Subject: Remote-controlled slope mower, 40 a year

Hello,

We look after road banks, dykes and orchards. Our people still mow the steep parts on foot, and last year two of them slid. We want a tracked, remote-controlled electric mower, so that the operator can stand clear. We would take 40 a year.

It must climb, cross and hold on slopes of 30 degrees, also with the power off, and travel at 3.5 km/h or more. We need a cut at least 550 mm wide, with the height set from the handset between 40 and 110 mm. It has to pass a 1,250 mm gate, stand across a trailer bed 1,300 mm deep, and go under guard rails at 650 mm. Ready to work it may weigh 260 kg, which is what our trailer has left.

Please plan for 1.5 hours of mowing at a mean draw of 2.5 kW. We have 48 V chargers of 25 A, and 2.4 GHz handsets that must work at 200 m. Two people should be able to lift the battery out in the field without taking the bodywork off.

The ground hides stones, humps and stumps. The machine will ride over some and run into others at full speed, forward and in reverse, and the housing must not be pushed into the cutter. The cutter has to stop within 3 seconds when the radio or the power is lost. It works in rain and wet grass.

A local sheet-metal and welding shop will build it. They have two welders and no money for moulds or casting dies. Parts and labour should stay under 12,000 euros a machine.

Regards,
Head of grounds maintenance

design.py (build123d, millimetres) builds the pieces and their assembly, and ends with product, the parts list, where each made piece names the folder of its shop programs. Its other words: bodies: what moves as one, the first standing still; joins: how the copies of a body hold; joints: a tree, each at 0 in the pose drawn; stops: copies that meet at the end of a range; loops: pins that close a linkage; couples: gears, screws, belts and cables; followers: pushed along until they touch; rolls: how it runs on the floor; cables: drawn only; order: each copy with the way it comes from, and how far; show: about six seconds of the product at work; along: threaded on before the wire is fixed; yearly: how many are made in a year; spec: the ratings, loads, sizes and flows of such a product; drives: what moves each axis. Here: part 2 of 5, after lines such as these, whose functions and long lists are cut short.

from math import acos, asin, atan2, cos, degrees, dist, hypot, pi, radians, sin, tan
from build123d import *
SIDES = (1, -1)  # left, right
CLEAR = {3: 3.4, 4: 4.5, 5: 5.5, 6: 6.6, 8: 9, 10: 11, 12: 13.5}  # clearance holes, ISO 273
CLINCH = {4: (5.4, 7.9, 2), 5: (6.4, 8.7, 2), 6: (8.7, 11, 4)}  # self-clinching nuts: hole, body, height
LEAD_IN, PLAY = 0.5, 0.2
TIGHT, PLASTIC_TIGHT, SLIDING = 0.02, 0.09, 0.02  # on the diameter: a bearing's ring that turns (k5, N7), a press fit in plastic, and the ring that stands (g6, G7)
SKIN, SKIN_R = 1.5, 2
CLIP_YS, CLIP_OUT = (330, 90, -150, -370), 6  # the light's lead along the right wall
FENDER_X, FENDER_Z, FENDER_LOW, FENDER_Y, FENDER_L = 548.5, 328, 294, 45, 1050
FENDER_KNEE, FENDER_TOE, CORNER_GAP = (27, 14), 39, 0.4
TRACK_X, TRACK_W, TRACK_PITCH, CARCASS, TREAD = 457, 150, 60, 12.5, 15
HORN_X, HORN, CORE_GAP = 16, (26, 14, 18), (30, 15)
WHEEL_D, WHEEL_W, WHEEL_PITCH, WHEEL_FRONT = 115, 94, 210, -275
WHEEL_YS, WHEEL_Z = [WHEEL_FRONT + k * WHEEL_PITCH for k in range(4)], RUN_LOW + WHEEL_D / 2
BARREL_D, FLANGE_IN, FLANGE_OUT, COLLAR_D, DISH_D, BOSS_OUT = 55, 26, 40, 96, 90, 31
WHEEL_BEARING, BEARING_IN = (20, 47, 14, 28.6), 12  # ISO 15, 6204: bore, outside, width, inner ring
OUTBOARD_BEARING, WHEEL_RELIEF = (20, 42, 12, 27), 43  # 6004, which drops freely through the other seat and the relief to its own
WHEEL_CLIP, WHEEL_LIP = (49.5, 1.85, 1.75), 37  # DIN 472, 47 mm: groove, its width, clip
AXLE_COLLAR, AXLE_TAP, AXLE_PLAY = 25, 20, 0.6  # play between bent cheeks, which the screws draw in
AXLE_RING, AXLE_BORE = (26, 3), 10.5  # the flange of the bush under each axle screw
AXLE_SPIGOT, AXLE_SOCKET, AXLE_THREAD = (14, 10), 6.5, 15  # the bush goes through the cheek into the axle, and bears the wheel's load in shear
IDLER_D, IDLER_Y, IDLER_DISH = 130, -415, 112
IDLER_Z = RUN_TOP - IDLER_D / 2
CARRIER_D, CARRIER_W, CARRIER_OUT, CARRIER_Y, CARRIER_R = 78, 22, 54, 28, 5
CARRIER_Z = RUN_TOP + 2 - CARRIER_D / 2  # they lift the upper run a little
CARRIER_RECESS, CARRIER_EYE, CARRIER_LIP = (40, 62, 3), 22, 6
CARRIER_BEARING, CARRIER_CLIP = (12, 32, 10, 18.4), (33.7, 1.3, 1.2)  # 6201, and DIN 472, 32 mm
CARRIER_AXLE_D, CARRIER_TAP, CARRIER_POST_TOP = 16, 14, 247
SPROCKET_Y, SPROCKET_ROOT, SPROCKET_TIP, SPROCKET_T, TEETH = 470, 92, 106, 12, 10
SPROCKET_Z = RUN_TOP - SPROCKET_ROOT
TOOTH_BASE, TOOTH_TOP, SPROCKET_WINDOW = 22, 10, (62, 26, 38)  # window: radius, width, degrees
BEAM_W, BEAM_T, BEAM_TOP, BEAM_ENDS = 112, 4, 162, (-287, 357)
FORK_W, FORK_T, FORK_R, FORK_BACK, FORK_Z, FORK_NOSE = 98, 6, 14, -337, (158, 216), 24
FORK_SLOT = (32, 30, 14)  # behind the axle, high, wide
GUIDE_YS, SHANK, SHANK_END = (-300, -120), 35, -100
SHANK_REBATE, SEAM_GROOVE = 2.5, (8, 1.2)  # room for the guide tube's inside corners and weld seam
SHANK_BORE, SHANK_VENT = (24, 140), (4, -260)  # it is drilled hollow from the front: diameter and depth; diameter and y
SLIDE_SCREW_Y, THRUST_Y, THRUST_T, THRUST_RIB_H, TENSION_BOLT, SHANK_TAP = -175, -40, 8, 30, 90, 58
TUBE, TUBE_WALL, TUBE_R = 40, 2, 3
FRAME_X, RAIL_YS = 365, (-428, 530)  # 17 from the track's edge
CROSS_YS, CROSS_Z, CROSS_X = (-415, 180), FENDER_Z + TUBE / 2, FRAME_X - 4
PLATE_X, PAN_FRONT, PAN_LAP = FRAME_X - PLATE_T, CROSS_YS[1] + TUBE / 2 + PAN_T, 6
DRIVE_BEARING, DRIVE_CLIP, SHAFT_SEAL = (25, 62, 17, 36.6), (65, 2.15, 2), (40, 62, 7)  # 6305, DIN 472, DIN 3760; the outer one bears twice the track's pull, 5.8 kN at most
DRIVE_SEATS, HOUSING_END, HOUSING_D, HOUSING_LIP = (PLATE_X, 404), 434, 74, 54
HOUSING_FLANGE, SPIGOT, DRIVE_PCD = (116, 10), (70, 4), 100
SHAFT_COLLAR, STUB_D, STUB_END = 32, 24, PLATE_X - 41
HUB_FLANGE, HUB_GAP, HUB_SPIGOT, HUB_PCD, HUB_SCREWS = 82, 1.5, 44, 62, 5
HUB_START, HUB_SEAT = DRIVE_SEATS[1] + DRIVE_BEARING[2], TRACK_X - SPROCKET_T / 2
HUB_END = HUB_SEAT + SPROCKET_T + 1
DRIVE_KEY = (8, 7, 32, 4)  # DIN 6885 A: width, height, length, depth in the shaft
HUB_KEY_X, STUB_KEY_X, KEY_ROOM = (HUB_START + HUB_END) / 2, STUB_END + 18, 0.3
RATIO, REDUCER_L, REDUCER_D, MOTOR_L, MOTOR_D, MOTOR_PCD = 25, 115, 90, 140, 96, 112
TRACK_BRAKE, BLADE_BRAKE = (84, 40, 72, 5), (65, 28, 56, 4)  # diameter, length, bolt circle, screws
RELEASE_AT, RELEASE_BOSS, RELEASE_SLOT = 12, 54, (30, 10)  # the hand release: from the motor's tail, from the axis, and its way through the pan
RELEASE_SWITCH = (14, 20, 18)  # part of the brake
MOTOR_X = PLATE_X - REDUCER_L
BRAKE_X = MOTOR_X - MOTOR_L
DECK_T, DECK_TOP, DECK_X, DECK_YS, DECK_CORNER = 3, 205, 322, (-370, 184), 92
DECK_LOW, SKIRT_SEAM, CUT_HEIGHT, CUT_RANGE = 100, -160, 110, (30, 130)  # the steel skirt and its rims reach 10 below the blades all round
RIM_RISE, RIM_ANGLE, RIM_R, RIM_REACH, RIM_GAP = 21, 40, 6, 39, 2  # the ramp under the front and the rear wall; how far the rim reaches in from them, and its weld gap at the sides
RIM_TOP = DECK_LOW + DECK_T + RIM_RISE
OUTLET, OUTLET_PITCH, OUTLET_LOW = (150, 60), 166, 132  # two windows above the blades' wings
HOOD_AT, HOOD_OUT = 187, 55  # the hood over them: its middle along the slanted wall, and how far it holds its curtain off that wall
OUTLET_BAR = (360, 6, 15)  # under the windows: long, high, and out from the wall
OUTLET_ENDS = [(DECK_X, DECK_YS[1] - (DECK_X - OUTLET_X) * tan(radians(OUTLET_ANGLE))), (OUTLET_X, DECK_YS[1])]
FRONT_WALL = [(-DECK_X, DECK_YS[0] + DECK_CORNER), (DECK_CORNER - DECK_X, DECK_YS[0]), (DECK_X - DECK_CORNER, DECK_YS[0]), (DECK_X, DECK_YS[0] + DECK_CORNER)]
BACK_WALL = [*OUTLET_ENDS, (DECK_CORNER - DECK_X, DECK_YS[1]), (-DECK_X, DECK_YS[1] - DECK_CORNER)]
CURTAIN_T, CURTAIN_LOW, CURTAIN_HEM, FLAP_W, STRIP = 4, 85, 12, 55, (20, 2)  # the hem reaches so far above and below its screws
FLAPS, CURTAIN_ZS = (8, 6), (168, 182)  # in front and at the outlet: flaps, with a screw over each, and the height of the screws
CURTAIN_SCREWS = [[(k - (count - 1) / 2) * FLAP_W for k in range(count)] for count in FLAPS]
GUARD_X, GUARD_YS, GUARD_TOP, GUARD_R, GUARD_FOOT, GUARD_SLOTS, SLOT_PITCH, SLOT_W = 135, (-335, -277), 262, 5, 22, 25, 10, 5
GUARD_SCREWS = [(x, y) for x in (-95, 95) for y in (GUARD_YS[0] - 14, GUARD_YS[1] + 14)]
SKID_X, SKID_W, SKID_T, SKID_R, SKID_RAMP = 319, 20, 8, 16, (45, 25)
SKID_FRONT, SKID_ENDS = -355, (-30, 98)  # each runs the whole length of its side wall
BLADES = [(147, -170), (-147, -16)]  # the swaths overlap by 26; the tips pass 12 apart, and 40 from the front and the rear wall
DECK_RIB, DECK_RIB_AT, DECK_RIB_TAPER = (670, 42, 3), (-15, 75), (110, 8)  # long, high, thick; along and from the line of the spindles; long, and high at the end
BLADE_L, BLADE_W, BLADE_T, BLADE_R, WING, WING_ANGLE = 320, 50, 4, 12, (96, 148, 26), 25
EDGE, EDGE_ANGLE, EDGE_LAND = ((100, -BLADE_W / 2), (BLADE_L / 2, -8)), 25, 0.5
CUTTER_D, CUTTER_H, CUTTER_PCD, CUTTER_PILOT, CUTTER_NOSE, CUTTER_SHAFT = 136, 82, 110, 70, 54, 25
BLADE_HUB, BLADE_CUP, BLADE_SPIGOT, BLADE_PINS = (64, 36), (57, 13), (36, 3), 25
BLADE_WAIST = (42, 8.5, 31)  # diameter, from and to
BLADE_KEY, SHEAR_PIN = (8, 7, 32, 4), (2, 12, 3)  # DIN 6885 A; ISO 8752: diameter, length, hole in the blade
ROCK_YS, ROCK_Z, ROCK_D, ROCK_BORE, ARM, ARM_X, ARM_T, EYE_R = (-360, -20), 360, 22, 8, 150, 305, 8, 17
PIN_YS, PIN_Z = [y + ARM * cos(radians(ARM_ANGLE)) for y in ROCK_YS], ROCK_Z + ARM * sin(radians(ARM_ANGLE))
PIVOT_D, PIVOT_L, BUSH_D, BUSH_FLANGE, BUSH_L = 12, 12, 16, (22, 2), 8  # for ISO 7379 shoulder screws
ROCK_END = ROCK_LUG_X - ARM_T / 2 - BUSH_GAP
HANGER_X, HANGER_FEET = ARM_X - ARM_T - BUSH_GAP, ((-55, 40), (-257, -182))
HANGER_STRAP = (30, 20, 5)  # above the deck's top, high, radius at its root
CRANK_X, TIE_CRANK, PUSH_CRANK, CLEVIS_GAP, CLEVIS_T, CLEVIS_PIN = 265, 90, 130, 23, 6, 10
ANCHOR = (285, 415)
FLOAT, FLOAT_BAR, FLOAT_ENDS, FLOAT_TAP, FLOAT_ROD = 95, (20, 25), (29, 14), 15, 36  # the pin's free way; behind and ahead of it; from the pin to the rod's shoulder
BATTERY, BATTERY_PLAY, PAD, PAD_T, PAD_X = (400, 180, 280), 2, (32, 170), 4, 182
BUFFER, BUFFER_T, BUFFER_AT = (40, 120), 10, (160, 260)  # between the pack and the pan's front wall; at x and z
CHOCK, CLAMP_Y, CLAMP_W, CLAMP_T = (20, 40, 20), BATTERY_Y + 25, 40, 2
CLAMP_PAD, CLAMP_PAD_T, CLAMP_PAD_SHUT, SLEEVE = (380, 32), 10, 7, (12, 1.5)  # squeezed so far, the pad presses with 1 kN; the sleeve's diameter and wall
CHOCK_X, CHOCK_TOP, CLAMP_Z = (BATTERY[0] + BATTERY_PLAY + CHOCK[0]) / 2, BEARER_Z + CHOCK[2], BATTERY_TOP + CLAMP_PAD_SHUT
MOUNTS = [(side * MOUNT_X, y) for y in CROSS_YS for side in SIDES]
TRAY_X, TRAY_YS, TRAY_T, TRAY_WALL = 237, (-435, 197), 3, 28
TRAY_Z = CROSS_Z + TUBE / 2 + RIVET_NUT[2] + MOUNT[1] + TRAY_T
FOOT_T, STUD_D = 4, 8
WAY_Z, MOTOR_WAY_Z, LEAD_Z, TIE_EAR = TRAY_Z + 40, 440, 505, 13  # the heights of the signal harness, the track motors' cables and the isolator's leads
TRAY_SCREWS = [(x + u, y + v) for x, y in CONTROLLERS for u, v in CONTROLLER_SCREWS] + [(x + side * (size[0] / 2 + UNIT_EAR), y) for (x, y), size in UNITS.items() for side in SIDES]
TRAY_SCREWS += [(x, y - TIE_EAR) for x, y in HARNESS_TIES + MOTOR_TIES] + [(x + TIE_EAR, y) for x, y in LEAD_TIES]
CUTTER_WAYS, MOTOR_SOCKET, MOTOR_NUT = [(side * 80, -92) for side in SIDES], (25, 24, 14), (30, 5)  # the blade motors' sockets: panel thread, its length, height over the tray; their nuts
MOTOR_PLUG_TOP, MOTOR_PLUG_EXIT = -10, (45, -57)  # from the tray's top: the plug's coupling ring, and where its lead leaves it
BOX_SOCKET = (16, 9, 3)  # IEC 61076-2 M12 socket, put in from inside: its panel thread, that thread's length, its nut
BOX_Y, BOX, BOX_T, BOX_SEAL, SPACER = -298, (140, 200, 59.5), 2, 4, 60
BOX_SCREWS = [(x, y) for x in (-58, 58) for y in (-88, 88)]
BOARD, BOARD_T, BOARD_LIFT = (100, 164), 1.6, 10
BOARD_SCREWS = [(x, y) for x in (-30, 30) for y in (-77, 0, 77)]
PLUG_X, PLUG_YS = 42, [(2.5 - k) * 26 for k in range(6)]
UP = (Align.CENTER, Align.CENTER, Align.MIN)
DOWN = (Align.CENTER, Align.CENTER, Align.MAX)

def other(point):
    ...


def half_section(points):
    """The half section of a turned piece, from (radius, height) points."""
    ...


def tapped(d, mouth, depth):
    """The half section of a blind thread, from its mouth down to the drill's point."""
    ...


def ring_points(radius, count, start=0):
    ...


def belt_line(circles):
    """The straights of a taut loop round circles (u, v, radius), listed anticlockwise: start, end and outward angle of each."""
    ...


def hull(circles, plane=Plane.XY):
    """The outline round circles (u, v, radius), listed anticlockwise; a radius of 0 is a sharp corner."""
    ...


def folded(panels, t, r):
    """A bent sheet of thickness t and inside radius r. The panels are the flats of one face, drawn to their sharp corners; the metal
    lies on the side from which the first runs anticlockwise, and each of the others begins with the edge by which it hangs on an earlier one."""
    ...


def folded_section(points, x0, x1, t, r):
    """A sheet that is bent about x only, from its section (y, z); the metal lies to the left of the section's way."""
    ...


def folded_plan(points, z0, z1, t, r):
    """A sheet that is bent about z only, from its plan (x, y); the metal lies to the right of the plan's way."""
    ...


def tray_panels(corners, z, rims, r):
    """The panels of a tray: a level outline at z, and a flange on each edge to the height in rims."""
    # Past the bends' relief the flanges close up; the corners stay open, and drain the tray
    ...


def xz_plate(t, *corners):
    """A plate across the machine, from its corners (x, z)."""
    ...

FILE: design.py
def make_rock_lug():
    """Origin on the rock shaft's axis.."""
    with BuildPart() as lug:
        extrude(hull([(-32, FENDER_Z - ROCK_Z, 0), (32, FENDER_Z - ROCK_Z, 0), (0, 0, EYE_R)], Plane.YZ), ARM_T / 2, both=True)
        with Locations(Plane.YZ):
            Hole(BUSH_D / 2)
    return lug.part


def make_anchor_plate():
    """One cheek of the actuator's clevis."""
    y, z = CROSS_YS[1] + TUBE / 2 - ANCHOR[0], CROSS_Z + TUBE / 2 - ANCHOR[1]
    with BuildPart() as plate:
        extrude(hull([(y - 18, z, 0), (y, z - 32, 0), (y + 10, z - 32, 0), (0, 0, 15)], Plane.YZ), CLEVIS_T / 2, both=True)
        with Locations((0, y, z)):
            Box(CLEVIS_T, TUBE, TUBE, align=(Align.CENTER, Align.MAX, Align.MAX), mode=Mode.SUBTRACT)
        with Locations(Plane.YZ):
            Hole(CLEVIS_PIN / 2 + 0.1)
    return plate.part


def make_battery_chock():
    with BuildPart() as chock:
        Box(*CHOCK, align=UP)
        Hole(4)
    return chock.part


# ---------------------------------------------------------------- running gear

def spool(d, dish, collar):
    """A flanged wheel about z. Each bearing is pressed in from the top by its outer ring, the small one first, each against its own shoulder; a circlip closes the bore."""
    r, seat, small_seat, groove = d / 2, (WHEEL_BEARING[1] - TIGHT) / 2, (OUTBOARD_BEARING[1] - TIGHT) / 2, BEARING_IN + WHEEL_BEARING[2] + PLAY
    end = [(COLLAR_D / 2, FLANGE_OUT), (COLLAR_D / 2, WHEEL_W / 2 - LEAD_IN), (COLLAR_D / 2 - LEAD_IN, WHEEL_W / 2), (dish / 2, WHEEL_W / 2)] if collar else [(dish / 2, FLANGE_OUT)]
    half = [(BARREL_D / 2, FLANGE_IN), (r, FLANGE_IN), (r, FLANGE_OUT - 2), (r - 2, FLANGE_OUT), *end, (dish / 2, BOSS_OUT)]
    lip = -BEARING_IN - OUTBOARD_BEARING[2]
    bore = [(seat + LEAD_IN, BOSS_OUT), (seat, BOSS_OUT - LEAD_IN), (seat, groove + WHEEL_CLIP[1]), (WHEEL_CLIP[0] / 2, groove + WHEEL_CLIP[1]), (WHEEL_CLIP[0] / 2, groove), (seat, groove), (seat, BEARING_IN),
            (WHEEL_RELIEF / 2, BEARING_IN), (WHEEL_RELIEF / 2, 2 - BEARING_IN), (small_seat, -BEARING_IN), (small_seat, lip), (WHEEL_LIP / 2, lip), (WHEEL_LIP / 2, -BOSS_OUT)]
    with BuildPart() as wheel:
        revolve(half_section([*[(x, -z) for x, z in half[::-1]], *half, *bore]), Axis.Z)
    return wheel.part


def make_road_wheel():
    return spool(WHEEL_D, DISH_D, True)


def make_idler():
    return spool(IDLER_D, IDLER_DISH, False)


def axle(length, d, collar_d, collar_half, hole):
    """A fixed axle about z, with a collar between two journals; hole is the half section of what is drilled in each end, from the end face."""
    end = length / 2
    half = [(collar_d / 2, collar_half - LEAD_IN), (collar_d / 2 - LEAD_IN, collar_half), (d / 2, collar_half), (d / 2, end - LEAD_IN), (d / 2 - LEAD_IN, end), *[(r, end + z) for r, z in hole]]
    with BuildPart() as part:
        revolve(half_section([*[(x, -z) for x, z in half[::-1]], *half]), Axis.Z)
    return part.part


def spool_axle(between):
    """Both inner rings slide on; the collar between them locates the wheel."""
    r = AXLE_SPIGOT[0] / 2
    socket = [(r + 0.3, 0), (r, -0.3), (r, -AXLE_SOCKET), *tapped(10, -AXLE_SOCKET, AXLE_THREAD)]
    return axle(between - AXLE_PLAY, WHEEL_BEARING[0] - SLIDING, AXLE_COLLAR, BEARING_IN - PLAY / 2, socket)


def make_wheel_axle():
    return spool_axle(BEAM_W - 2 * BEAM_T)


def make_idler_axle():
    return spool_axle(FORK_W - 2 * FORK_T)


def make_axle_bush():
    """Its flange stands on z = 0, on a seat that is left bare of paint."""
    (d, long), (ring, t), bore = AXLE_SPIGOT, AXLE_RING, AXLE_BORE / 2
    r = d / 2 - 0.025
    with BuildPart() as bush:
        revolve(half_section([(bore, t), (ring / 2, t), (ring / 2, 0), (r, 0), (r, LEAD_IN - long), (r - LEAD_IN, -long), (bore, -long)]), Axis.Z)
    return bush.part


CARRIER_SEAT = CARRIER_OUT - CARRIER_LIP - CARRIER_BEARING[2]


def make_carrier_axle():
    return axle(2 * (CARRIER_OUT - CARRIER_LIP - PLAY), CARRIER_BEARING[0], CARRIER_AXLE_D, CARRIER_SEAT, tapped(6, 0, CARRIER_TAP))


def make_carrier_roller():
    """About z, outer face at z = 0."""
    seat, back = (CARRIER_BEARING[1] - PLASTIC_TIGHT) / 2, -CARRIER_LIP - CARRIER_BEARING[2] - PLAY
    with BuildPart() as roller:
        revolve(half_section([(CARRIER_EYE / 2, 0), (CARRIER_EYE / 2, -CARRIER_LIP + 1), (seat - 3, -CARRIER_LIP + 1), (seat - 3, -CARRIER_LIP), (seat, -CARRIER_LIP), (seat, back), (CARRIER_CLIP[0] / 2, back),
                              (CARRIER_CLIP[0] / 2, back - CARRIER_CLIP[1]), (seat, back - CARRIER_CLIP[1]), (seat, LEAD_IN - CARRIER_W), (seat + LEAD_IN, -CARRIER_W), (CARRIER_D / 2, -CARRIER_W), (CARRIER_D / 2, 0)]), Axis.Z)
        fillet(roller.edges().filter_by(GeomType.CIRCLE).group_by(SortBy.RADIUS)[-1], CARRIER_R)
        with BuildSketch():
            Circle(CARRIER_RECESS[1] / 2)
            Circle(CARRIER_RECESS[0] / 2, mode=Mode.SUBTRACT)
        extrude(amount=-CARRIER_RECESS[2], mode=Mode.SUBTRACT)
    return roller.part


def make_idler_fork():
    """Origin on the idler's axis."""
    x, back, low, high = FORK_W / 2 - FORK_T, FORK_BACK - FORK_T - IDLER_Y, FORK_Z[0] - IDLER_Z, FORK_Z[1] - IDLER_Z
    bend = back - FORK_R - FORK_T / 2
    with BuildPart() as fork:
        add(folded_plan([(x, -FORK_NOSE - 1), (x, back), (-x, back), (-x, -FORK_NOSE - 1)], low - 1, FORK_NOSE + 1, FORK_T, FORK_R))
        with BuildSketch(Plane.YZ):
            add(hull([(0, 0, FORK_NOSE), (bend, low, 0), (bend, high, 0)]))
            Polygon((bend, low), (back + FORK_T + 1, low), (back + FORK_T + 1, high), (bend, high), align=None)
            Circle((AXLE_SPIGOT[0] + PLAY) / 2, mode=Mode.SUBTRACT)
            with Locations((FORK_SLOT[0], -6)):
                SlotOverall(*FORK_SLOT[1:], rotation=90, mode=Mode.SUBTRACT)
        extrude(amount=FORK_W, both=True, mode=Mode.INTERSECT)
    return fork.part


def make_fork_shank():
    """Along y, rear end at the origin."""
    with BuildPart() as shank:
        with BuildSketch(Plane.XZ):
            Rectangle(SHANK, SHANK)
            with GridLocations(SHANK, SHANK, 2, 2):
                Rectangle(2 * SHANK_REBATE, 2 * SHANK_REBATE, mode=Mode.SUBTRACT)
            with GridLocations(0, SHANK, 1, 2):
                Rectangle(SEAM_GROOVE[0], 2 * SEAM_GROOVE[1], mode=Mode.SUBTRACT)
        extrude(amount=SHANK_END - FORK_BACK)
        revolve(Rot(-90, 0, 0) * half_section([(0, 0), *tapped(12, 0, SHANK_TAP)]), Axis.Y, mode=Mode.SUBTRACT)
        r, deep = SHANK_BORE[0] / 2, SHANK_BORE[1]
        revolve(Pos(0, FORK_BACK - SHANK_END) * Rot(90, 0, 0) * half_section([(0, 0), (r, 0), (r, -deep), (0, -deep - r * tan(radians(31)))]), Axis.Y, mode=Mode.SUBTRACT)
        with Locations((0, SHANK_VENT[1] - SHANK_END, 0)):
            Cylinder(SHANK_VENT[0] / 2, SHANK, align=DOWN, mode=Mode.SUBTRACT)
        with Locations(Plane.YZ.shift_origin((0, SLIDE_SCREW_Y - SHANK_END, 0))):
            Hole(4)
    return shank.part


def make_sprocket():
    """About z, with a tooth on the x axis."""
    radius, width, sweep = SPROCKET_WINDOW
    with BuildPart() as sprocket:
        with BuildSketch() as outline:
            Circle(SPROCKET_ROOT - PLAY)
            with PolarLocations(0, TEETH):
                Polygon((SPROCKET_ROOT - 2, -TOOTH_BASE / 2), (SPROCKET_TIP, -TOOTH_TOP / 2), (SPROCKET_TIP, TOOTH_TOP / 2), (SPROCKET_ROOT - 2, TOOTH_BASE / 2), align=None)
            fillet(outline.vertices().filter_by(lambda v: hypot(v.X, v.Y) > SPROCKET_ROOT - 1 and abs(v.Y) + abs(v.X) > 0 and abs(atan2(v.Y, v.X)) > 0.01), 4)
            Circle(HUB_SPIGOT / 2 + PLAY, mode=Mode.SUBTRACT)
            with PolarLocations(HUB_PCD / 2, HUB_SCREWS):
                Circle(CLEAR[8] / 2, mode=Mode.SUBTRACT)
            for k in range(HUB_SCREWS):
                with BuildLine(mode=Mode.PRIVATE) as middle:
                    CenterArc((0, 0), radius, (k + 0.5) * 360 / HUB_SCREWS - sweep / 2 + 4, sweep - 8)
                SlotArc(middle.edge(), width, mode=Mode.SUBTRACT)
        extrude(amount=SPROCKET_T)
    return sprocket.part


def make_sprocket_hub():
    """About z, which counts from the machine's middle. Its flange is the grass guard of the seal.."""
    bore, nose, flange, spigot, face = DRIVE_BEARING[0] / 2 + TIGHT, SHAFT_SEAL[0] / 2, HUB_FLANGE / 2, HUB_SPIGOT / 2, HOUSING_END + HUB_GAP
    with BuildPart() as hub:
        revolve(half_section([(bore + LEAD_IN, HUB_START), (nose - 1.5, HUB_START), (nose, HUB_START + 4), (nose, face), (flange - LEAD_IN, face), (flange, face + LEAD_IN), (flange, HUB_SEAT),
                              (spigot, HUB_SEAT), (spigot, HUB_END - LEAD_IN), (spigot - LEAD_IN, HUB_END), (bore, HUB_END), (bore, HUB_START + LEAD_IN)]), Axis.Z)
        with Locations((0, 0, HUB_START)):
            Box(bore + DRIVE_KEY[1] - DRIVE_KEY[3] + KEY_ROOM, DRIVE_KEY[0], HUB_END - HUB_START, align=(Align.MIN, Align.CENTER, Align.MIN), mode=Mode.SUBTRACT)
        with PolarLocations(HUB_PCD / 2, HUB_SCREWS):
            Hole(4, 2 * HUB_END)
    return hub.part


def make_bearing_housing():
    """About z, which counts from the machine's middle. The shaft slides in with both its bearings.."""
    seat, start, groove, flange = (DRIVE_BEARING[1] + SLIDING) / 2, PLATE_X - SPIGOT[1], HUB_START + PLAY, FRAME_X + HOUSING_FLANGE[1]
    with BuildPart() as housing:
        revolve(half_section([(HOUSING_LIP / 2, start), (SPIGOT[0] / 2 - LEAD_IN, start), (SPIGOT[0] / 2 - 0.02, start + LEAD_IN), (SPIGOT[0] / 2 - 0.02, FRAME_X), (HOUSING_FLANGE[0] / 2, FRAME_X),
                              (HOUSING_FLANGE[0] / 2, flange - LEAD_IN), (HOUSING_FLANGE[0] / 2 - LEAD_IN, flange), (HOUSING_D / 2, flange), (HOUSING_D / 2, HOUSING_END - LEAD_IN), (HOUSING_D / 2 - LEAD_IN, HOUSING_END),
                              (seat + LEAD_IN, HOUSING_END), (seat, HOUSING_END - 1), (seat, groove + DRIVE_CLIP[1]), (DRIVE_CLIP[0] / 2, groove + DRIVE_CLIP[1]), (DRIVE_CLIP[0] / 2, groove), (seat, groove),
                              (seat, PLATE_X), (HOUSING_LIP / 2, PLATE_X)]), Axis.Z)
        with PolarLocations(DRIVE_PCD / 2, 4, 45):
            Hole(CLEAR[8] / 2, 2 * HOUSING_END)
    return housing.part


def make_bearing_spacer():
    """Between the two outer rings."""
    r, bore, start, end = (DRIVE_BEARING[1] - PLAY) / 2, HOUSING_LIP / 2, DRIVE_SEATS[0] + DRIVE_BEARING[2], DRIVE_SEATS[1] - PLAY / 2
    with BuildPart() as spacer:
        revolve(half_section([(bore, start), (r - LEAD_IN, start), (r, start + LEAD_IN), (r, end), (bore, end)]), Axis.Z)
    return spacer.part


def make_drive_shaft():
    """About z, which counts from the machine's middle."""
    r, stub, end, collar = (DRIVE_BEARING[0] + TIGHT / 2) / 2, STUB_D / 2 - 0.01, HUB_END - 1, DRIVE_SEATS[0] + DRIVE_BEARING[2]
    with BuildPart() as shaft:
        revolve(half_section([(0, STUB_END), (stub - LEAD_IN, STUB_END), (stub, STUB_END + LEAD_IN), (stub, PLATE_X - 3), (r, PLATE_X - 2), (r, collar), (SHAFT_COLLAR / 2, collar),
                              (SHAFT_COLLAR / 2, DRIVE_SEATS[1]), (r, DRIVE_SEATS[1]), (r, end - LEAD_IN), (r - LEAD_IN, end), *tapped(10, end, AXLE_TAP)]), Axis.Z)
        width, _, length, depth = DRIVE_KEY
        for radius, z in ((r, HUB_KEY_X), (STUB_D / 2, STUB_KEY_X)):
            with BuildSketch(Plane.YZ.offset(radius - depth)):
                with Locations((0, z)):
                    SlotOverall(length, width, rotation=90)
            extrude(amount=depth, mode=Mode.SUBTRACT)
    return shaft.part


def track_loop(out):
    """The circles that the track runs round, out from its inside."""
    return [(WHEEL_YS[0], WHEEL_Z, WHEEL_D / 2 + out), (WHEEL_YS[-1], WHEEL_Z, WHEEL_D / 2 + out), (SPROCKET_Y, SPROCKET_Z, SPROCKET_ROOT + out),
            (CARRIER_Y, CARRIER_Z, CARRIER_D / 2 + out), (IDLER_Y, IDLER_Z, IDLER_D / 2 + out)]


def track_place(links):
    """The inside of the track, so many links on from the top of the sprocket: x across, z outward."""
    cord = TEETH * TRACK_PITCH / (2 * pi) - SPROCKET_ROOT
    circles = track_loop(cord)[2:] + track_loop(cord)[:2]
    runs, spans = belt_line(circles), []
    for (start, end, out), (_, _, following), centre in zip(runs, runs[1:] + runs[:1], circles[1:] + circles[:1]):
        spans += [(hypot(end[0] - start[0], end[1] - start[1]), start, out, 0), ((following - out) % (2 * pi) * centre[2], centre, out, centre[2])]
    total = sum(span[0] for span in spans)
    s = links * total / round(total / TRACK_PITCH) % total
    for length, at, out, radius in spans:
        if s <= length:
            break
        s -= length
    out += s / radius if radius else 0
    y, z = (at[0] + radius * cos(out), at[1] + radius * sin(out)) if radius else (at[0] - s * sin(out), at[1] + s * cos(out))
    return Location(Plane((0, y - cord * cos(out), z - cord * sin(out)), (1, 0, 0), (0, cos(out), sin(out))))


LINKS = 39


def make_track():
    """Rubber track 150 x 60, with guide horns on its steel cores and a window for a tooth between two cores."""
    with BuildPart(mode=Mode.PRIVATE) as horn:
        with BuildSketch(Plane.XY.offset(3)):
            Rectangle(HORN[1], HORN[0])
        with BuildSketch(Plane.XY.offset(-HORN[2])):
            Rectangle(HORN[1] - 5, HORN[0] - 17)
        loft()
    with BuildPart(mode=Mode.PRIVATE) as lug:
        with BuildSketch(Plane.XY.offset(CARCASS - 5)):
            Polygon((10, -17), (36, -24), (72, -17), (72, 17), (36, 24), (10, 17), align=None)
        with BuildSketch(Plane.XY.offset(CARCASS + TREAD + 1)):
            Polygon((14, -9), (36, -15), (63, -9), (63, 9), (36, 15), (14, 9), align=None)
        loft(ruled=True)
    with BuildPart() as track:
        with Locations(*[track_place(k + 0.25) for k in range(LINKS)], *[track_place(k + 0.75) * Rot(0, 0, 180) for k in range(LINKS)]):
            add(lug.part)
        extrude(hull(track_loop(CARCASS + TREAD), Plane.YZ), TRACK_W, both=True, mode=Mode.INTERSECT)
        with BuildSketch(Plane.YZ):
            add(hull(track_loop(CARCASS)))
            add(hull(track_loop(0)), mode=Mode.SUBTRACT)
        extrude(amount=TRACK_W / 2, both=True)
        with Locations(*[track_place(k + 0.5) * Pos(side * HORN_X, 0) for k in range(LINKS) for side in SIDES]):
            add(horn.part)
        with Locations(*[track_place(k) for k in range(LINKS)]):
            Box(CORE_GAP[1], CORE_GAP[0], 3 * CARCASS, mode=Mode.SUBTRACT)
    return track.part


# ---------------------------------------------------------------- deck and lift

def apron(start, end, along, z):
    """The outside of a wall of the deck, so far along it and at the height z: x along it, y up."""
    way = (Vector(end) - Vector(start)).normalized()
    return Plane(Vector(*start, z) + way * along, way, (way.Y, -way.X, 0)).offset(DECK_T)


OUTLET_WALL = apron(*OUTLET_ENDS, HOOD_AT, CURTAIN_ZS[1])
APRONS = [apron(*FRONT_WALL[1:3], DECK_X - DECK_CORNER, CURTAIN_ZS[0]), OUTLET_WALL.offset(HOOD_OUT)]  # the seats of the curtains


def make_deck():
    """The top plate, as drawn in the machine. It runs on over the outlet as a hood, whose lip carries the curtain."""
    top, half = DECK_TOP - CURTAIN_ZS[1], FLAPS[1] * FLAP_W / 2
    with BuildPart() as deck:
        with BuildSketch(Plane.XY.offset(DECK_TOP)) as plan:
            Polygon(*FRONT_WALL, *BACK_WALL, align=None)
            fillet(plan.vertices(), DECK_T)
            offset(amount=DECK_T)
        extrude(amount=-DECK_T)
        with Locations(OUTLET_WALL):
            add(folded_section([(top, -DECK_T), (top, HOOD_OUT), (-CURTAIN_HEM, HOOD_OUT)], -half, half, DECK_T, DECK_T))
        with BuildSketch(APRONS[1]):
            with Locations(*[(x, 0) for x in CURTAIN_SCREWS[1]]):
                Circle(CLINCH[6][0] / 2)
        extrude(amount=-DECK_T, mode=Mode.SUBTRACT)
        with Locations(*[(*blade, DECK_TOP) for blade in BLADES]):
            Hole(CUTTER_PILOT / 2 + PLAY, DECK_T)
            with PolarLocations(CUTTER_PCD / 2, 4, 45):
                Hole(CLEAR[8] / 2, DECK_T)
        with Locations(*[(*at, DECK_TOP) for at in GUARD_SCREWS]):
            Hole(CLINCH[5][0] / 2, DECK_T)
    return deck.part


def skirt_plan(corners):
    return [(corners[0][0], SKIRT_SEAM), *corners, (corners[-1][0], SKIRT_SEAM)]


def skirt(corners):
    """Half of the deck's wall, bent in one strip; the two halves are butt welded at the sides. The sides stand on the skids, the rest on a rim."""
    plan, top, lows = skirt_plan(corners), DECK_TOP - DECK_T, (DECK_LOW, RIM_TOP, RIM_TOP, RIM_TOP, DECK_LOW)
    return folded([[(*a, top), (*a, low), (*b, low), (*b, top)] for a, b, low in zip(plan, plan[1:], lows)], DECK_T, DECK_T)


def make_front_skirt():
    """Closed steel behind the flaps."""
    with BuildPart() as strip:
        add(skirt(FRONT_WALL))
        with BuildSketch(APRONS[0]):
            with Locations(*[(x, 0) for x in CURTAIN_SCREWS[0]]):
                Circle(CLINCH[6][0] / 2)
        extrude(amount=-DECK_T, mode=Mode.SUBTRACT)
    return strip.part


def make_rear_skirt():
    """The clippings leave through its windows, which the tracks and the pan keep out of a foot's reach."""
    with BuildPart() as strip:
        add(skirt(BACK_WALL))
        with BuildSketch(OUTLET_WALL):
            with Locations(*[(side * OUTLET_PITCH / 2, OUTLET_LOW - CURTAIN_ZS[1]) for side in SIDES]):
                RectangleRounded(*OUTLET, 6, align=(Align.CENTER, Align.MIN))
        extrude(amount=-DECK_T, mode=Mode.SUBTRACT)
    return strip.part


def make_outlet_bar():
    """Welded outside the rear wall, flush with the sills of its windows; it keeps a stump from pushing the wall into the blades."""
    with BuildPart() as bar:
        Box(*OUTLET_BAR, align=(Align.CENTER, Align.MAX, Align.MIN))
    return bar.part


def rim_line(corners, inward, z):
    """The corners of a line that runs so far inside a wall, at the height z."""
    plan, gaps = [Vector(*at, z) for at in skirt_plan(corners)], (RIM_GAP, inward, inward, inward, RIM_GAP)
    ways = [(b - a).normalized() for a, b in zip(plan, plan[1:])]
    return [at + (after * first - before * second) / before.cross(after).Z for at, before, after, first, second in zip(plan[1:], ways, ways[1:], gaps, gaps[1:])]

def rim(corners):
    """A flat flange from skid to skid, with a lip bent up to the lower edge of each wall: the lips are the ramp on which the deck rides up, and the flange keeps a struck wall off the blades."""
    sole = DECK_LOW + DECK_T
    inner, knee, top = rim_line(corners, RIM_REACH, sole), rim_line(corners, RIM_RISE / tan(radians(RIM_ANGLE)), sole), rim_line(corners, 0, RIM_TOP)
    ways = [(b - a).normalized() for a, b in zip(top, top[1:])]
    lips = [[knee[k] + way * RIM_GAP, knee[k + 1] - way * RIM_GAP, top[k + 1] - way * CORNER_GAP, top[k] + way * CORNER_GAP] for k, way in enumerate(ways)]
    with BuildPart() as part:
        add(folded([[*inner, *knee[::-1]], *lips], DECK_T, RIM_R))
    return part.part


def make_front_rim():
    return rim(FRONT_WALL)


def make_rear_rim():
    return rim(BACK_WALL)


def make_deck_rib():
    """One runs from wall to wall on each side of the spindles, and keeps the deck's first mode well above the blades' 60 Hz.."""
    (long, high, t), (taper, end) = DECK_RIB, DECK_RIB_TAPER
    half = [(long / 2, 0), (long / 2, end), (long / 2 - taper, high)]
    return xz_plate(t, *half, *map(other, half[::-1]))


def runner(end):
    """Under the skirt's side, with a ramp at each end; it lifts the floating deck over a bump."""
    long, tip = SKID_RAMP[0], DECK_LOW + SKID_RAMP[1]
    with BuildPart() as skid:
        add(folded_section([(end + long, tip), (end, DECK_LOW), (SKID_FRONT, DECK_LOW), (SKID_FRONT - long, tip)], -SKID_W / 2, SKID_W / 2, SKID_T, SKID_R))
    return skid.part


def make_skid():
    """On the left.."""
    return runner(SKID_ENDS[0])


def make_long_skid():
    """On the right.."""
    return runner(SKID_ENDS[1])


def hanger(feet, slot, window):
    """Origin at the pin."""
    with BuildPart() as plate:
        extrude(hull([(feet[0], DECK_TOP - PIN_Z, 0), (feet[1], DECK_TOP - PIN_Z, 0), (0, 0, EYE_R + slot / 2)], Plane.YZ), ARM_T / 2, both=True)
        with BuildSketch(Plane.YZ):
            if slot:
                SlotCenterToCenter(slot, BUSH_D + PLAY)
            else:
                Circle(BUSH_D / 2)
            add(hull([(sum(feet) * 0.39, (DECK_TOP - PIN_Z) * 0.78, window), (sum(feet) * 0.08, (DECK_TOP - PIN_Z) * 0.16, 7)]))
        extrude(amount=ARM_T, both=True, mode=Mode.SUBTRACT)
    return plate.part


def make_front_hanger():
    return hanger(HANGER_FEET[0], 0, 21)


def make_rear_hanger():
    """Its slot takes up what the weldments differ in length. Its strap is butt welded from both sides to the front hanger,
    so that the two feet carry the overhung pin together.."""
    (above, high, root), front = HANGER_STRAP, PIN_YS[0] - PIN_YS[1]
    with BuildPart() as plate:
        with Locations((0, front + EYE_R, DECK_TOP + above - PIN_Z)):
            Box(ARM_T, HANGER_FEET[1][1] - front - EYE_R, high, align=(Align.CENTER, Align.MIN, Align.MIN))
        with Locations((0, front)):
            add(make_front_hanger(), mode=Mode.SUBTRACT)
        add(hanger(HANGER_FEET[1], 4, 10))
        fillet(plate.edges(Select.NEW).filter_by(Axis.X), root)
    return plate.part


def slit_rubber(flaps, screws, z):
    """Origin on the row of screws, which stands at the height z; its seat at z = 0."""
    with BuildPart() as curtain:
        with BuildSketch():
            with Locations((0, CURTAIN_LOW - z)):
                Rectangle(flaps * FLAP_W, z + CURTAIN_HEM - CURTAIN_LOW, align=(Align.CENTER, Align.MIN))
                with GridLocations(FLAP_W, 0, flaps - 1, 1):
                    SlotOverall(2 * (z - CURTAIN_HEM - CURTAIN_LOW), CURTAIN_T, rotation=90, mode=Mode.SUBTRACT)
            with Locations(*[(x, 0) for x in screws]):
                Circle(CLEAR[6] / 2, mode=Mode.SUBTRACT)
        extrude(amount=CURTAIN_T)
    return curtain.part


def make_curtain():
    return slit_rubber(FLAPS[0], CURTAIN_SCREWS[0], CURTAIN_ZS[0])


def make_outlet_curtain():
    """It hangs free from the hood's lip, and turns the clippings and stones to the ground.."""
    return slit_rubber(FLAPS[1], CURTAIN_SCREWS[1], CURTAIN_ZS[1])


def clamp_strip(screws):
    with BuildPart() as strip:
        with BuildSketch():
            RectangleRounded(len(screws) * FLAP_W, STRIP[0], 3)
            with Locations(*[(x, 0) for x in screws]):
                Circle(CLEAR[6] / 2, mode=Mode.SUBTRACT)
        extrude(amount=STRIP[1])
    return strip.part


def make_curtain_strip():
    return clamp_strip(CURTAIN_SCREWS[0])


def make_outlet_strip():
    return clamp_strip(CURTAIN_SCREWS[1])


def make_guard():
    """The slotted guard keeps stalks off the motors and their cables; as drawn in the machine."""
    front, rear, top = GUARD_YS[0] + SKIN, GUARD_YS[1] - SKIN, GUARD_TOP - SKIN
    section = [(front - GUARD_FOOT, DECK_TOP), (front, DECK_TOP), (front, top), (rear, top), (rear, DECK_TOP), (rear + GUARD_FOOT, DECK_TOP)]
    with BuildPart() as guard:
        add(folded_section(section, -GUARD_X, GUARD_X, SKIN, GUARD_R))
        with Locations((0, front, 0)):
            with GridLocations(SLOT_PITCH, 0, GUARD_SLOTS, 1):
                for low, high, reach in ((DECK_TOP + 12, top - 20, 4), (top - 14, GUARD_TOP, 30)):
                    with Locations((0, 0, low)):
                        Box(SLOT_W, reach, high - low, align=UP, mode=Mode.SUBTRACT)
        with Locations(*[(*at, DECK_TOP + SKIN) for at in GUARD_SCREWS]):
            Hole(CLEAR[5] / 2, SKIN)
    return guard.part


def make_blade():
    """Underside at z = 0. Seen from above it cuts clockwise, so that the cut tightens its right-hand bolt.."""
    tip, rise = BLADE_L / 2, radians(WING_ANGLE)
    edge = BLADE_W / 2 + (BLADE_R + BLADE_T) * tan(rise / 2)
    wings = [[(way * x, way * y, z) for x, y, z in [(WING[0], edge, 0), (WING[1], edge, 0), *[(x, edge + WING[2] * cos(rise), WING[2] * sin(rise)) for x in WING[1::-1]]]] for way in SIDES]
    (x0, y0), (x1, y1) = EDGE
    sweep = degrees(atan2(y1 - y0, x1 - x0))
    with BuildPart() as blade:
        add(folded([[(-tip, -edge, 0), (tip, -edge, 0), (tip, edge, 0), (-tip, edge, 0)], *wings], BLADE_T, BLADE_R))
        for turn in (0, 180):
            with BuildSketch(Plane(Rot(0, 0, turn) * Pos(x0, y0) * Rot(0, 0, sweep) * Plane.YZ.location)):
                Polygon((-30, -1), (0, -1), (0, EDGE_LAND), ((BLADE_T - EDGE_LAND) / tan(radians(EDGE_ANGLE)), BLADE_T), (-30, BLADE_T), align=None)
            extrude(amount=75, both=True, mode=Mode.SUBTRACT)
        Cylinder(tip, BLADE_W, mode=Mode.INTERSECT)
        Hole((BLADE_SPIGOT[0] + PLAY) / 2)
        with Locations((BLADE_PINS, 0), (-BLADE_PINS, 0)):
            Hole(SHEAR_PIN[2] / 2)
    return blade.part


def make_blade_hub():
    """Origin on the blade's seat. Its cup closes round the motor's nose as a labyrinth. The pins' holes go through its flange, so a punch drives a sheared stub out into the waist.."""
    r, bore, spigot, top = BLADE_HUB[0] / 2, CUTTER_SHAFT / 2 + TIGHT / 2, BLADE_SPIGOT[0] / 2, BLADE_HUB[1] + BLADE_CUP[1]
    waist, (flange, cup) = BLADE_WAIST[0] / 2, BLADE_WAIST[1:]
    with BuildPart() as hub:
        revolve(half_section([(bore, -BLADE_SPIGOT[1]), (spigot - LEAD_IN, -BLADE_SPIGOT[1]), (spigot, LEAD_IN - BLADE_SPIGOT[1]), (spigot, 0), (r, 0), (r, flange), (waist, flange), (waist, cup), (r, cup),
                              (r, top - LEAD_IN), (r - LEAD_IN, top), (BLADE_CUP[0] / 2, top), (BLADE_CUP[0] / 2, BLADE_HUB[1]), (bore + LEAD_IN, BLADE_HUB[1]), (bore, BLADE_HUB[1] - LEAD_IN)]), Axis.Z)
        with Locations((0, 0, -BLADE_SPIGOT[1])):
            Box(bore + BLADE_KEY[1] - BLADE_KEY[3] + KEY_ROOM, BLADE_KEY[0], BLADE_HUB[1] + BLADE_SPIGOT[1], align=(Align.MIN, Align.CENTER, Align.MIN), mode=Mode.SUBTRACT)
        with Locations(*[(0, side * BLADE_PINS, flange) for side in SIDES]):
            Hole(SHEAR_PIN[0] / 2, flange)
    return hub.part


def make_rock_shaft():
    """Thick-walled precision tube, EN 10305-1.."""
    half = [(ROCK_D / 2, ROCK_END - LEAD_IN), (ROCK_D / 2 - LEAD_IN, ROCK_END), *tapped(10, ROCK_END, AXLE_TAP)]
    with BuildPart() as shaft:
        revolve(half_section([*[(r, -z) for r, z in half[::-1]], *half]), Axis.Z)
        Hole(ROCK_BORE / 2)
    return shaft.part


def lever(length, t, hole):
    """Welded on a rock shaft at the origin; it points along y."""
    with BuildPart() as part:
        extrude(hull([(0, 0, ROCK_D / 2 + 10), (length, 0, 15)], Plane.YZ), t / 2, both=True)
        with BuildSketch(Plane.YZ):
            Circle(ROCK_D / 2 + PLAY)
            with Locations((length, 0)):
                Circle(hole / 2)
        extrude(amount=t, both=True, mode=Mode.SUBTRACT)
    return part.part


def make_lift_arm():
    return lever(ARM, ARM_T, 10)


def make_tie_crank():
    return lever(TIE_CRANK, ARM_T, 10)


def make_push_crank():
    return lever(PUSH_CRANK, CLEVIS_T, CLEVIS_PIN + PLAY)


def make_float_link():
    """On the actuator's rod, along z. The deck's weight holds the crank's pin, at the origin, in the slot's near end, and the ground can lift it away.."""
    back, front = FLOAT_ENDS
    with BuildPart() as link:
        with Locations((0, 0, -back)):
            Box(*FLOAT_BAR, back + FLOAT + front, align=UP)
        with BuildSketch(Plane.YZ):
            with Locations((0, FLOAT / 2)):
                SlotOverall(FLOAT + CLEVIS_PIN, CLEVIS_PIN + PLAY, rotation=90)
        extrude(amount=FLOAT_BAR[0], both=True, mode=Mode.SUBTRACT)
        revolve(half_section([(0, -back), *[(r, -z) for r, z in tapped(10, back, FLOAT_TAP)]]), Axis.Z, mode=Mode.SUBTRACT)
    return link.part


def make_tie_rod():
    with BuildPart() as rod:
        with BuildSketch(Plane.YZ):
            SlotCenterToCenter(ROCK_YS[1] - ROCK_YS[0], 30)
            with GridLocations(ROCK_YS[1] - ROCK_YS[0], 0, 2, 1):
                Circle(BUSH_D / 2, mode=Mode.SUBTRACT)
        extrude(amount=ARM_T / 2, both=True)
    return rod.part


def make_pivot_bush():
    """The flange stands on z = 0.."""
    bore, r, flange = PIVOT_D / 2 + 0.08, (BUSH_D + PLASTIC_TIGHT) / 2, BUSH_FLANGE[0] / 2
    with BuildPart() as bush:
        revolve(half_section([(bore, BUSH_FLANGE[1]), (flange, BUSH_FLANGE[1]), (flange, 0), (r, 0), (r, LEAD_IN - BUSH_L), (r - LEAD_IN, -BUSH_L), (bore, -BUSH_L)]), Axis.Z)
    return bush.part


# ---------------------------------------------------------------- housings of the electrics

def make_electrics_tray():
    """The controllers' heat plate and the splash floor."""
    corners = [(-TRAY_X, TRAY_YS[1]), (TRAY_X, TRAY_YS[1]), (TRAY_X, TRAY_YS[0]), (-TRAY_X, TRAY_YS[0])]
    with BuildPart() as tray:
        add(folded(tray_panels(corners, 0, [TRAY_WALL] * 4, TRAY_T + 1), TRAY_T, TRAY_T + 1))
        for d, places in ((CLINCH[5][0], TRAY_SCREWS), (CLINCH[4][0], [(x, BOX_Y + y) for x, y in BOX_SCREWS]), (CLEAR[6], MOUNTS), (MOTOR_SOCKET[0] + 2 * PLAY, CUTTER_WAYS)):
            with Locations(*places):
                Hole(d / 2, TRAY_T)
    return tray.part


def make_control_box():
    """Floor and long walls."""
    x, y = BOX[0] / 2, BOX[1] / 2 + BOX_T
    walls = [[(side * x, -y, BOX_T), (side * x, y, BOX_T), (side * x, y, BOX[2]), (side * x, -y, BOX[2])] for side in SIDES]
    with BuildPart() as box:
        add(folded([[(-x, y, BOX_T), (x, y, BOX_T), (x, -y, BOX_T), (-x, -y, BOX_T)], *walls], BOX_T, BOX_T))
        for d, places in ((4.2, BOARD_SCREWS), (CLEAR[4], BOX_SCREWS)):
            with Locations(*places):
                Hole(d / 2, BOX_T)
        with Locations(*[Location((0, y, WAY_Z - TRAY_Z), (0, 90, 0)) for y in PLUG_YS]):
            Hole(BOX_SOCKET[0] / 2 + PLAY)
    return box.part


def make_box_end():
    """Welded tight into each end of the box.."""
    with BuildPart() as end:
        with BuildSketch(Plane.XZ) as outline:
            with Locations((0, BOX_T)):
                Rectangle(BOX[0], BOX[2] - BOX_T, align=(Align.CENTER, Align.MIN))
            fillet(outline.vertices().group_by(Axis.Y)[0], BOX_T)
        extrude(amount=BOX_T / 2, both=True)
    return end.part


def make_box_lid():
    with BuildPart() as lid:
        with BuildSketch():
            RectangleRounded(BOX[0] + 12, BOX[1] + 12, 5)
            with Locations(*BOX_SCREWS):
                Circle(CLEAR[4] / 2, mode=Mode.SUBTRACT)
        extrude(amount=BOX_T)
    return lid.part


def make_box_gasket():
    with BuildPart() as gasket:
        with BuildSketch():
            RectangleRounded(BOX[0] + 10, BOX[1] + 10, 4)
            RectangleRounded(BOX[0] - 8, BOX[1] - 8, 4, mode=Mode.SUBTRACT)
        extrude(amount=-BOX_SEAL)
    return gasket.part


def make_control_board():
    with BuildPart() as board:
        with BuildSketch():
            RectangleRounded(*BOARD, 3)
            with Locations(*BOARD_SCREWS):
                Circle(1.6, mode=Mode.SUBTRACT)
        extrude(amount=BOARD_T)
    return board.part


def cushion(size, t):
    with BuildPart() as pad:
        with BuildSketch():
            RectangleRounded(*size, 5)
        extrude(amount=t)
    return pad.part


def make_battery_pad():
    return cushion(PAD, PAD_T)


def make_battery_buffer():
    return cushion(BUFFER, BUFFER_T)


def make_clamp_pad():
    """Closed-cell EPDM, drawn free.."""
    return cushion(CLAMP_PAD, CLAMP_PAD_T)


def make_clamp_sleeve():
    """From the chock to the clamp."""
    d, wall = SLEEVE
    with BuildPart() as sleeve:
        with BuildSketch():
            Circle(d / 2)
            Circle(d / 2 - wall, mode=Mode.SUBTRACT)
        extrude(amount=CLAMP_Z - CHOCK_TOP)
    return sleeve.part


def make_battery_clamp():
    """A channel across the battery's top."""
    y = CLAMP_W / 2
    with BuildPart() as clamp:
        add(folded_section([(-y, 22), (-y, 0), (y, 0), (y, 22)], -CHOCK_X - 14, CHOCK_X + 14, CLAMP_T, CLAMP_T))
        with Locations((CHOCK_X, 0), (-CHOCK_X, 0)):
            Hole(CLEAR[8] / 2)
    return clamp.part


# ---------------------------------------------------------------- bought parts

def shank(d, length, top=0):
    return [(d / 2, top), (d / 2, top + 0.06 * d - length), (0.44 * d, top - length), (0, top - length)]


def headed(profile, key, top):
    """A screw from its half section, with a hexagon socket in its top."""
    with BuildPart() as screw:
        revolve(half_section(profile), Axis.Z)
        with BuildSketch(Plane.XY.offset(top)):
            RegularPolygon(key / 2, 6, major_radius=False)
        extrude(amount=-key / 2, mode=Mode.SUBTRACT)
    return screw.part


def cap_screw(d, length):
    head, key = {3: (5.5, 2.5), 4: (7, 3), 5: (8.5, 4), 6: (10, 5), 8: (13, 6), 10: (16, 8)}[d]
    return headed([(0, d), (head / 2 - 0.1 * d, d), (head / 2, 0.9 * d), (head / 2, 0), *shank(d, length)], key, d)


def button_screw(d, length):
    head, high, key = {4: (7.6, 2.2, 2.5), 5: (9.5, 2.75, 3), 6: (10.5, 3.3, 4), 8: (14, 4.4, 5), 10: (17.5, 5.5, 6)}[d]
    return headed([(0, high), (0.22 * head, high), (0.36 * head, 0.75 * high), (0.45 * head, 0.4 * high), (head / 2, 0.15 * high), (head / 2, 0), *shank(d, length)], key, high)


def sunk_screw(d, length):
    return headed([(0, 0), (1.12 * d, 0), *shank(d, length - 0.62 * d, -0.62 * d)], 2.5, 0)


def shoulder_screw(d, length):
    """ISO 7379."""
    head, high, key, thread, tip = SHOULDER_SCREWS[d]
    return headed([(0, high), (head / 2 - LEAD_IN, high), (head / 2, high - LEAD_IN), (head / 2, 0), (d / 2 - 0.02, 0), (d / 2 - 0.02, -length), *shank(thread, tip, -length)], key, high)


SHOULDER_SCREWS = {8: (13, 5.5, 4, 6, 11), 10: (16, 7, 5, 8, 13), 12: (18, 8, 6, 10, 16)}  # head, its height, key, thread, its length


def hexagon(flats, high, bore=0, stud=None):
    """A nut, or with stud (diameter, length) a bolt."""
    with BuildPart() as part:
        with BuildSketch():
            RegularPolygon(flats / 2, 6, major_radius=False)
        extrude(amount=high)
        revolve(half_section([(0, 0), (0.49 * flats, 0), (0.6 * flats, 0.08 * flats), (0.6 * flats, high - 0.08 * flats), (0.49 * flats, high), (0, high)]), Axis.Z, mode=Mode.INTERSECT)
        if stud:
            revolve(half_section([(0, 0), *shank(*stud)]), Axis.Z)
        if bore:
            with Locations((0, 0, high)):
                Hole(bore / 2, 12 if stud else high)
    return part.part


def lock_nut(d):
    """ISO 7040."""
    flats, high, whole = {5: (8, 4.7, 6.2), 8: (13, 6.8, 9.2)}[d]
    with BuildPart() as nut:
        add(hexagon(flats, high))
        revolve(half_section([(0, high - 1), (0.47 * flats, high - 1), (0.47 * flats, high), (0.4 * flats, whole), (0, whole)]), Axis.Z)
        Hole(d / 2)
    return nut.part


def stack(*steps, bore=0):
    """Cylinders (diameter, from, to) on the z axis."""
    with BuildPart() as part:
        for d, z0, z1 in steps:
            with Locations((0, 0, z0)):
                Cylinder(d / 2, z1 - z0, align=UP)
        if bore:
            Hole(bore / 2, 1000)
    return part.part


def bearing(size):
    """The inner ring, and the outer ring with its two seals."""
    (bore, outside, width, ring), rings = size, []
    seal = [(ring / 2 + 0.05, LEAD_IN), (0.43 * outside, LEAD_IN), (0.43 * outside, 0), (outside / 2 - LEAD_IN, 0), (outside / 2, LEAD_IN)]
    for half in ([(bore / 2, LEAD_IN), (bore / 2 + LEAD_IN, 0), (ring / 2, 0)], seal):
        with BuildPart() as part:
            revolve(half_section([*half, *[(r, width - z) for r, z in half[::-1]]]), Axis.Z)
        rings.append(part.part)
    return rings


def circlip(groove, bore):
    with BuildPart() as clip:
        with BuildSketch():
            Circle(groove[0] / 2)
            with Locations((0.6, 0)):
                Circle(bore / 2 - 2.4, mode=Mode.SUBTRACT)
            with Locations((bore / 2, 0)):
                Rectangle(12, 8, mode=Mode.SUBTRACT)
        extrude(amount=groove[2])
    return clip.part


def parallel_key(key, radius, z):
    """DIN 6885 A, in a shaft about z."""
    with BuildPart() as part:
        with BuildSketch(Plane.YZ.offset(radius - key[3])):
            with Locations((0, z)):
                SlotOverall(key[2], key[0], rotation=90)
        extrude(amount=key[1])
    return part.part


def clinch_nut(d):
    hole, body, high = CLINCH[d]
    return stack((hole, -0.9, 0), (body, 0, high), bore=d)


def make_box_socket():
    """The inside of the wall is at z = 0; its lead ends in the board's plug."""
    d, long, _ = BOX_SOCKET
    return stack((d + 4, -6, 0), (d, 0, long), (12, long, long + 5), bore=5)


def make_cable_clip():
    """Sticks to a wall at z = 0; the cable runs along y."""
    with BuildPart() as clip:
        Box(16, 16, 2, align=UP)
        with Locations(Location((0, 0, CLIP_OUT), (90, 0, 0))):
            Cylinder(CLIP_OUT - 1.5, 8)
            Hole(2.5)
    return clip.part


def make_motor_socket():
    """The tray's top is at z = 0; it is put in from above with its lead."""
    d, long, high = MOTOR_SOCKET
    return stack((d, -long, 0), (d + 7, 0, 4), (d - 1, 4, high))


def make_motor_plug():
    """Its ring screws onto the socket; the tray's top is at z = 0, and the lead leaves along x."""
    (d, long, _), (reach, z) = MOTOR_SOCKET, MOTOR_PLUG_EXIT
    with BuildPart() as angled:
        add(stack((d + 7, MOTOR_PLUG_TOP - 20, MOTOR_PLUG_TOP), (d + 3, z - 14, MOTOR_PLUG_TOP)))
        with Locations(Location((0, 0, z), (0, 90, 0))):
            Cylinder(12, reach, align=UP)
        add(stack((d, -long, 0)), mode=Mode.SUBTRACT)
    return angled.part


def stand_off(z, w, h):
    """A screwed post on the tray, whose tie holds cables that run along y at the height z, w wide and h high."""
    with BuildPart() as post:
        with BuildSketch():
            with Locations((0, -TIE_EAR / 2)):
                SlotCenterToCenter(TIE_EAR, 12, rotation=90)
            with Locations((0, -TIE_EAR)):
                Circle(CLEAR[5] / 2, mode=Mode.SUBTRACT)
        extrude(amount=FOOT_T)
        Cylinder(5, z - TRAY_Z - h / 2 - 1, align=UP)
        with BuildSketch(Plane((0, 0, z - TRAY_Z), (1, 0, 0), (0, -1, 0))):
            RectangleRounded(w + 4, h + 4, h / 2 + 1.5)
            RectangleRounded(w, h, h / 2 - 0.5, mode=Mode.SUBTRACT)
        extrude(amount=2.5, both=True)
    return post.part


def make_terminal_boot():
    """It is stretched over the stud."""
    grip = 0.96 * STUD_D / 2
    with BuildPart() as boot:
        revolve(half_section([(grip, 0), (11, 0), (11, 12), (8, 18), (6, 18), (6, 7), (grip, 7)]), Axis.Z)
    return boot.part


MOTOR_SHAFT, MOTOR_FLAT, MOTOR_ROTOR, MOTOR_GLAND = 14, 6, (56, BRAKE_X + 30, MOTOR_X - 20), (224, 62)
REDUCER_SPLIT = MOTOR_X + 44


def flatted_bore(z0, z1):
    with BuildPart() as bore:
        with BuildSketch(Plane.XY.offset(z0)):
            Circle(MOTOR_SHAFT / 2)
            Rectangle(2 * MOTOR_FLAT, MOTOR_SHAFT, mode=Mode.INTERSECT)
        extrude(amount=z1 - z0)
    return bore.part


def make_reducer_case():
    with BuildPart() as case:
        add(stack((REDUCER_D, MOTOR_X, PLATE_X), (HOUSING_FLANGE[0], PLATE_X - 16, PLATE_X)))
        with BuildSketch(Plane.XY.offset(MOTOR_X)):
            RectangleRounded(MOTOR_D, MOTOR_D, 8)
        extrude(amount=16)
        add(stack((SPIGOT[0], PLATE_X - SPIGOT[1], PLATE_X), (40.1, STUB_END - 6, PLATE_X), (70.4, REDUCER_SPLIT - 1, STUB_END - 5.9), (26.1, MOTOR_X, REDUCER_SPLIT), (60, MOTOR_X, MOTOR_X + 3)), mode=Mode.SUBTRACT)
        for pcd, d, z in ((DRIVE_PCD, 8, PLATE_X), (MOTOR_PCD, 6, MOTOR_X)):
            with Locations(*[(*at, z) for at in ring_points(pcd / 2, 4, 45)]):
                Hole(d / 2, 16)
    return case.part


def make_reducer_output():
    with BuildPart() as carrier:
        add(stack((70, REDUCER_SPLIT, STUB_END - 6), (40, STUB_END - 6, PLATE_X - SPIGOT[1] - 1)))
        with Locations((0, 0, STUB_END - 2)):
            Cylinder(STUB_D / 2, 50, align=UP, mode=Mode.SUBTRACT)
            Box(STUB_D / 2 + DRIVE_KEY[1] - DRIVE_KEY[3] + KEY_ROOM, DRIVE_KEY[0], 50, align=(Align.MIN, Align.CENTER, Align.MIN), mode=Mode.SUBTRACT)
    return carrier.part


def make_reducer_input():
    with BuildPart() as sun:
        add(stack((26, MOTOR_X + 3, REDUCER_SPLIT - 0.1)))
        add(flatted_bore(MOTOR_X, MOTOR_X + 32), mode=Mode.SUBTRACT)
    return sun.part


def make_track_motor_stator():
    with BuildPart() as case:
        add(stack((MOTOR_D, BRAKE_X, MOTOR_X), (60, MOTOR_X, MOTOR_X + 2.5)))
        with BuildSketch(Plane.XY.offset(MOTOR_X)):
            RectangleRounded(MOTOR_D, MOTOR_D, 8)
            with PolarLocations(MOTOR_PCD / 2, 4, 45):
                Circle(CLEAR[6] / 2, mode=Mode.SUBTRACT)
        extrude(amount=-10)
        with Locations(Location((0, 0, MOTOR_GLAND[0]), (0, 90, 0))):
            Cylinder(11, MOTOR_GLAND[1], align=UP)
        add(stack((MOTOR_ROTOR[0] + 1.2, MOTOR_ROTOR[1] - PLAY, MOTOR_ROTOR[2] + PLAY), (MOTOR_SHAFT + 0.1, BRAKE_X, MOTOR_X + 3)), mode=Mode.SUBTRACT)
        with Locations(*[(*at, BRAKE_X) for at in ring_points(TRACK_BRAKE[2] / 2, 6)]):
            Hole(TRACK_BRAKE[3] / 2, 14)
    return case.part


def make_track_motor_rotor():
    with BuildPart() as rotor:
        add(stack(MOTOR_ROTOR, (MOTOR_SHAFT, BRAKE_X - 1, MOTOR_X + 3)))
        add(flatted_bore(BRAKE_X - 20, MOTOR_X + 30))
    return rotor.part


def brake_gland(size):
    """Where a brake's lead leaves it."""
    return size[0] / 2 + 8, 0, size[1] - 14


def brake_screws(size):
    return ring_points(size[2] / 2, 3, 90)


def brake_magnet(size):
    """Stands on its motor's tail at z = 0."""
    d, long, _, screw = size
    reach, _, z = brake_gland(size)
    with BuildPart() as magnet:
        Cylinder(d / 2, long, align=UP)
        with Locations(Location((0, 0, z), (0, 90, 0))):
            Cylinder(6, reach, align=UP)
        add(stack((0.7 * d + 2 * PLAY, 4 - PLAY, 12 + PLAY), (22, 0, 24)), mode=Mode.SUBTRACT)
        with Locations(*brake_screws(size)):
            Hole(CLEAR[screw] / 2)
    return magnet.part


def make_brake_magnet():
    """Its hand release points to -x, with the release's switch beside it."""
    with BuildPart() as magnet:
        add(brake_magnet(TRACK_BRAKE))
        with Locations(Location((-RELEASE_BOSS, 0, RELEASE_AT), (0, 90, 0))):
            Box(14, 16, 16, align=UP)
            Hole(4, 12)
        with Locations((2 - RELEASE_BOSS, 0, RELEASE_AT + 7)):
            Box(*RELEASE_SWITCH, align=(Align.MIN, Align.CENTER, Align.MIN))
    return magnet.part


def make_release_lever():
    """It screws into the brake through the pan's rear wall."""
    with BuildPart() as lever:
        add(stack((8, -10, 32)))
        with Locations((0, 0, 38)):
            Sphere(10)
    return lever.part


def brake_disc(size):
    with BuildPart() as disc:
        add(stack((0.7 * size[0], 4, 12), (21.6, 2, 20)))
        add(flatted_bore(0, 30), mode=Mode.SUBTRACT)
    return disc.part


HUB_Z = CUT_HEIGHT + BLADE_T
CUTTER_SHOULDER, CUTTER_END, CUTTER_GLAND = HUB_Z + BLADE_HUB[1] - DECK_TOP, HUB_Z - 1 - DECK_TOP, (82, 62, 13)
CUTTER_ROTOR, CUTTER_JOURNAL = (80, 20, CUTTER_H - 16), 30


def make_blade_motor_stator():
    """Stands on the deck at z = 0."""
    with BuildPart() as case:
        add(stack((CUTTER_D - 12, 0, CUTTER_H), (CUTTER_D, 0, 18), (CUTTER_PILOT, -DECK_T, 0), (CUTTER_NOSE, CUTTER_SHOULDER + 3, 0)))
        with BuildSketch(Plane.XY.offset(18)):
            with PolarLocations(CUTTER_D / 2 - 5, 24, 7.5):
                Rectangle(10, 4)
        extrude(amount=CUTTER_H - 24)
        with Locations(Location((0, 0, CUTTER_GLAND[1]), (0, 90, 0))):
            Cylinder(CUTTER_GLAND[2], CUTTER_GLAND[0], align=UP)
        d, low, high = CUTTER_ROTOR
        add(stack((d + 1.2, low - PLAY, high + PLAY), (CUTTER_JOURNAL + 0.1, CUTTER_SHOULDER, CUTTER_H - 4), (MOTOR_SHAFT + 0.1, 0, CUTTER_H)), mode=Mode.SUBTRACT)
        with PolarLocations(CUTTER_PCD / 2, 4, 45):
            Hole(4, 16)
        with Locations(*[(*at, CUTTER_H) for at in brake_screws(BLADE_BRAKE)]):
            Hole(BLADE_BRAKE[3] / 2, 10)
    return case.part
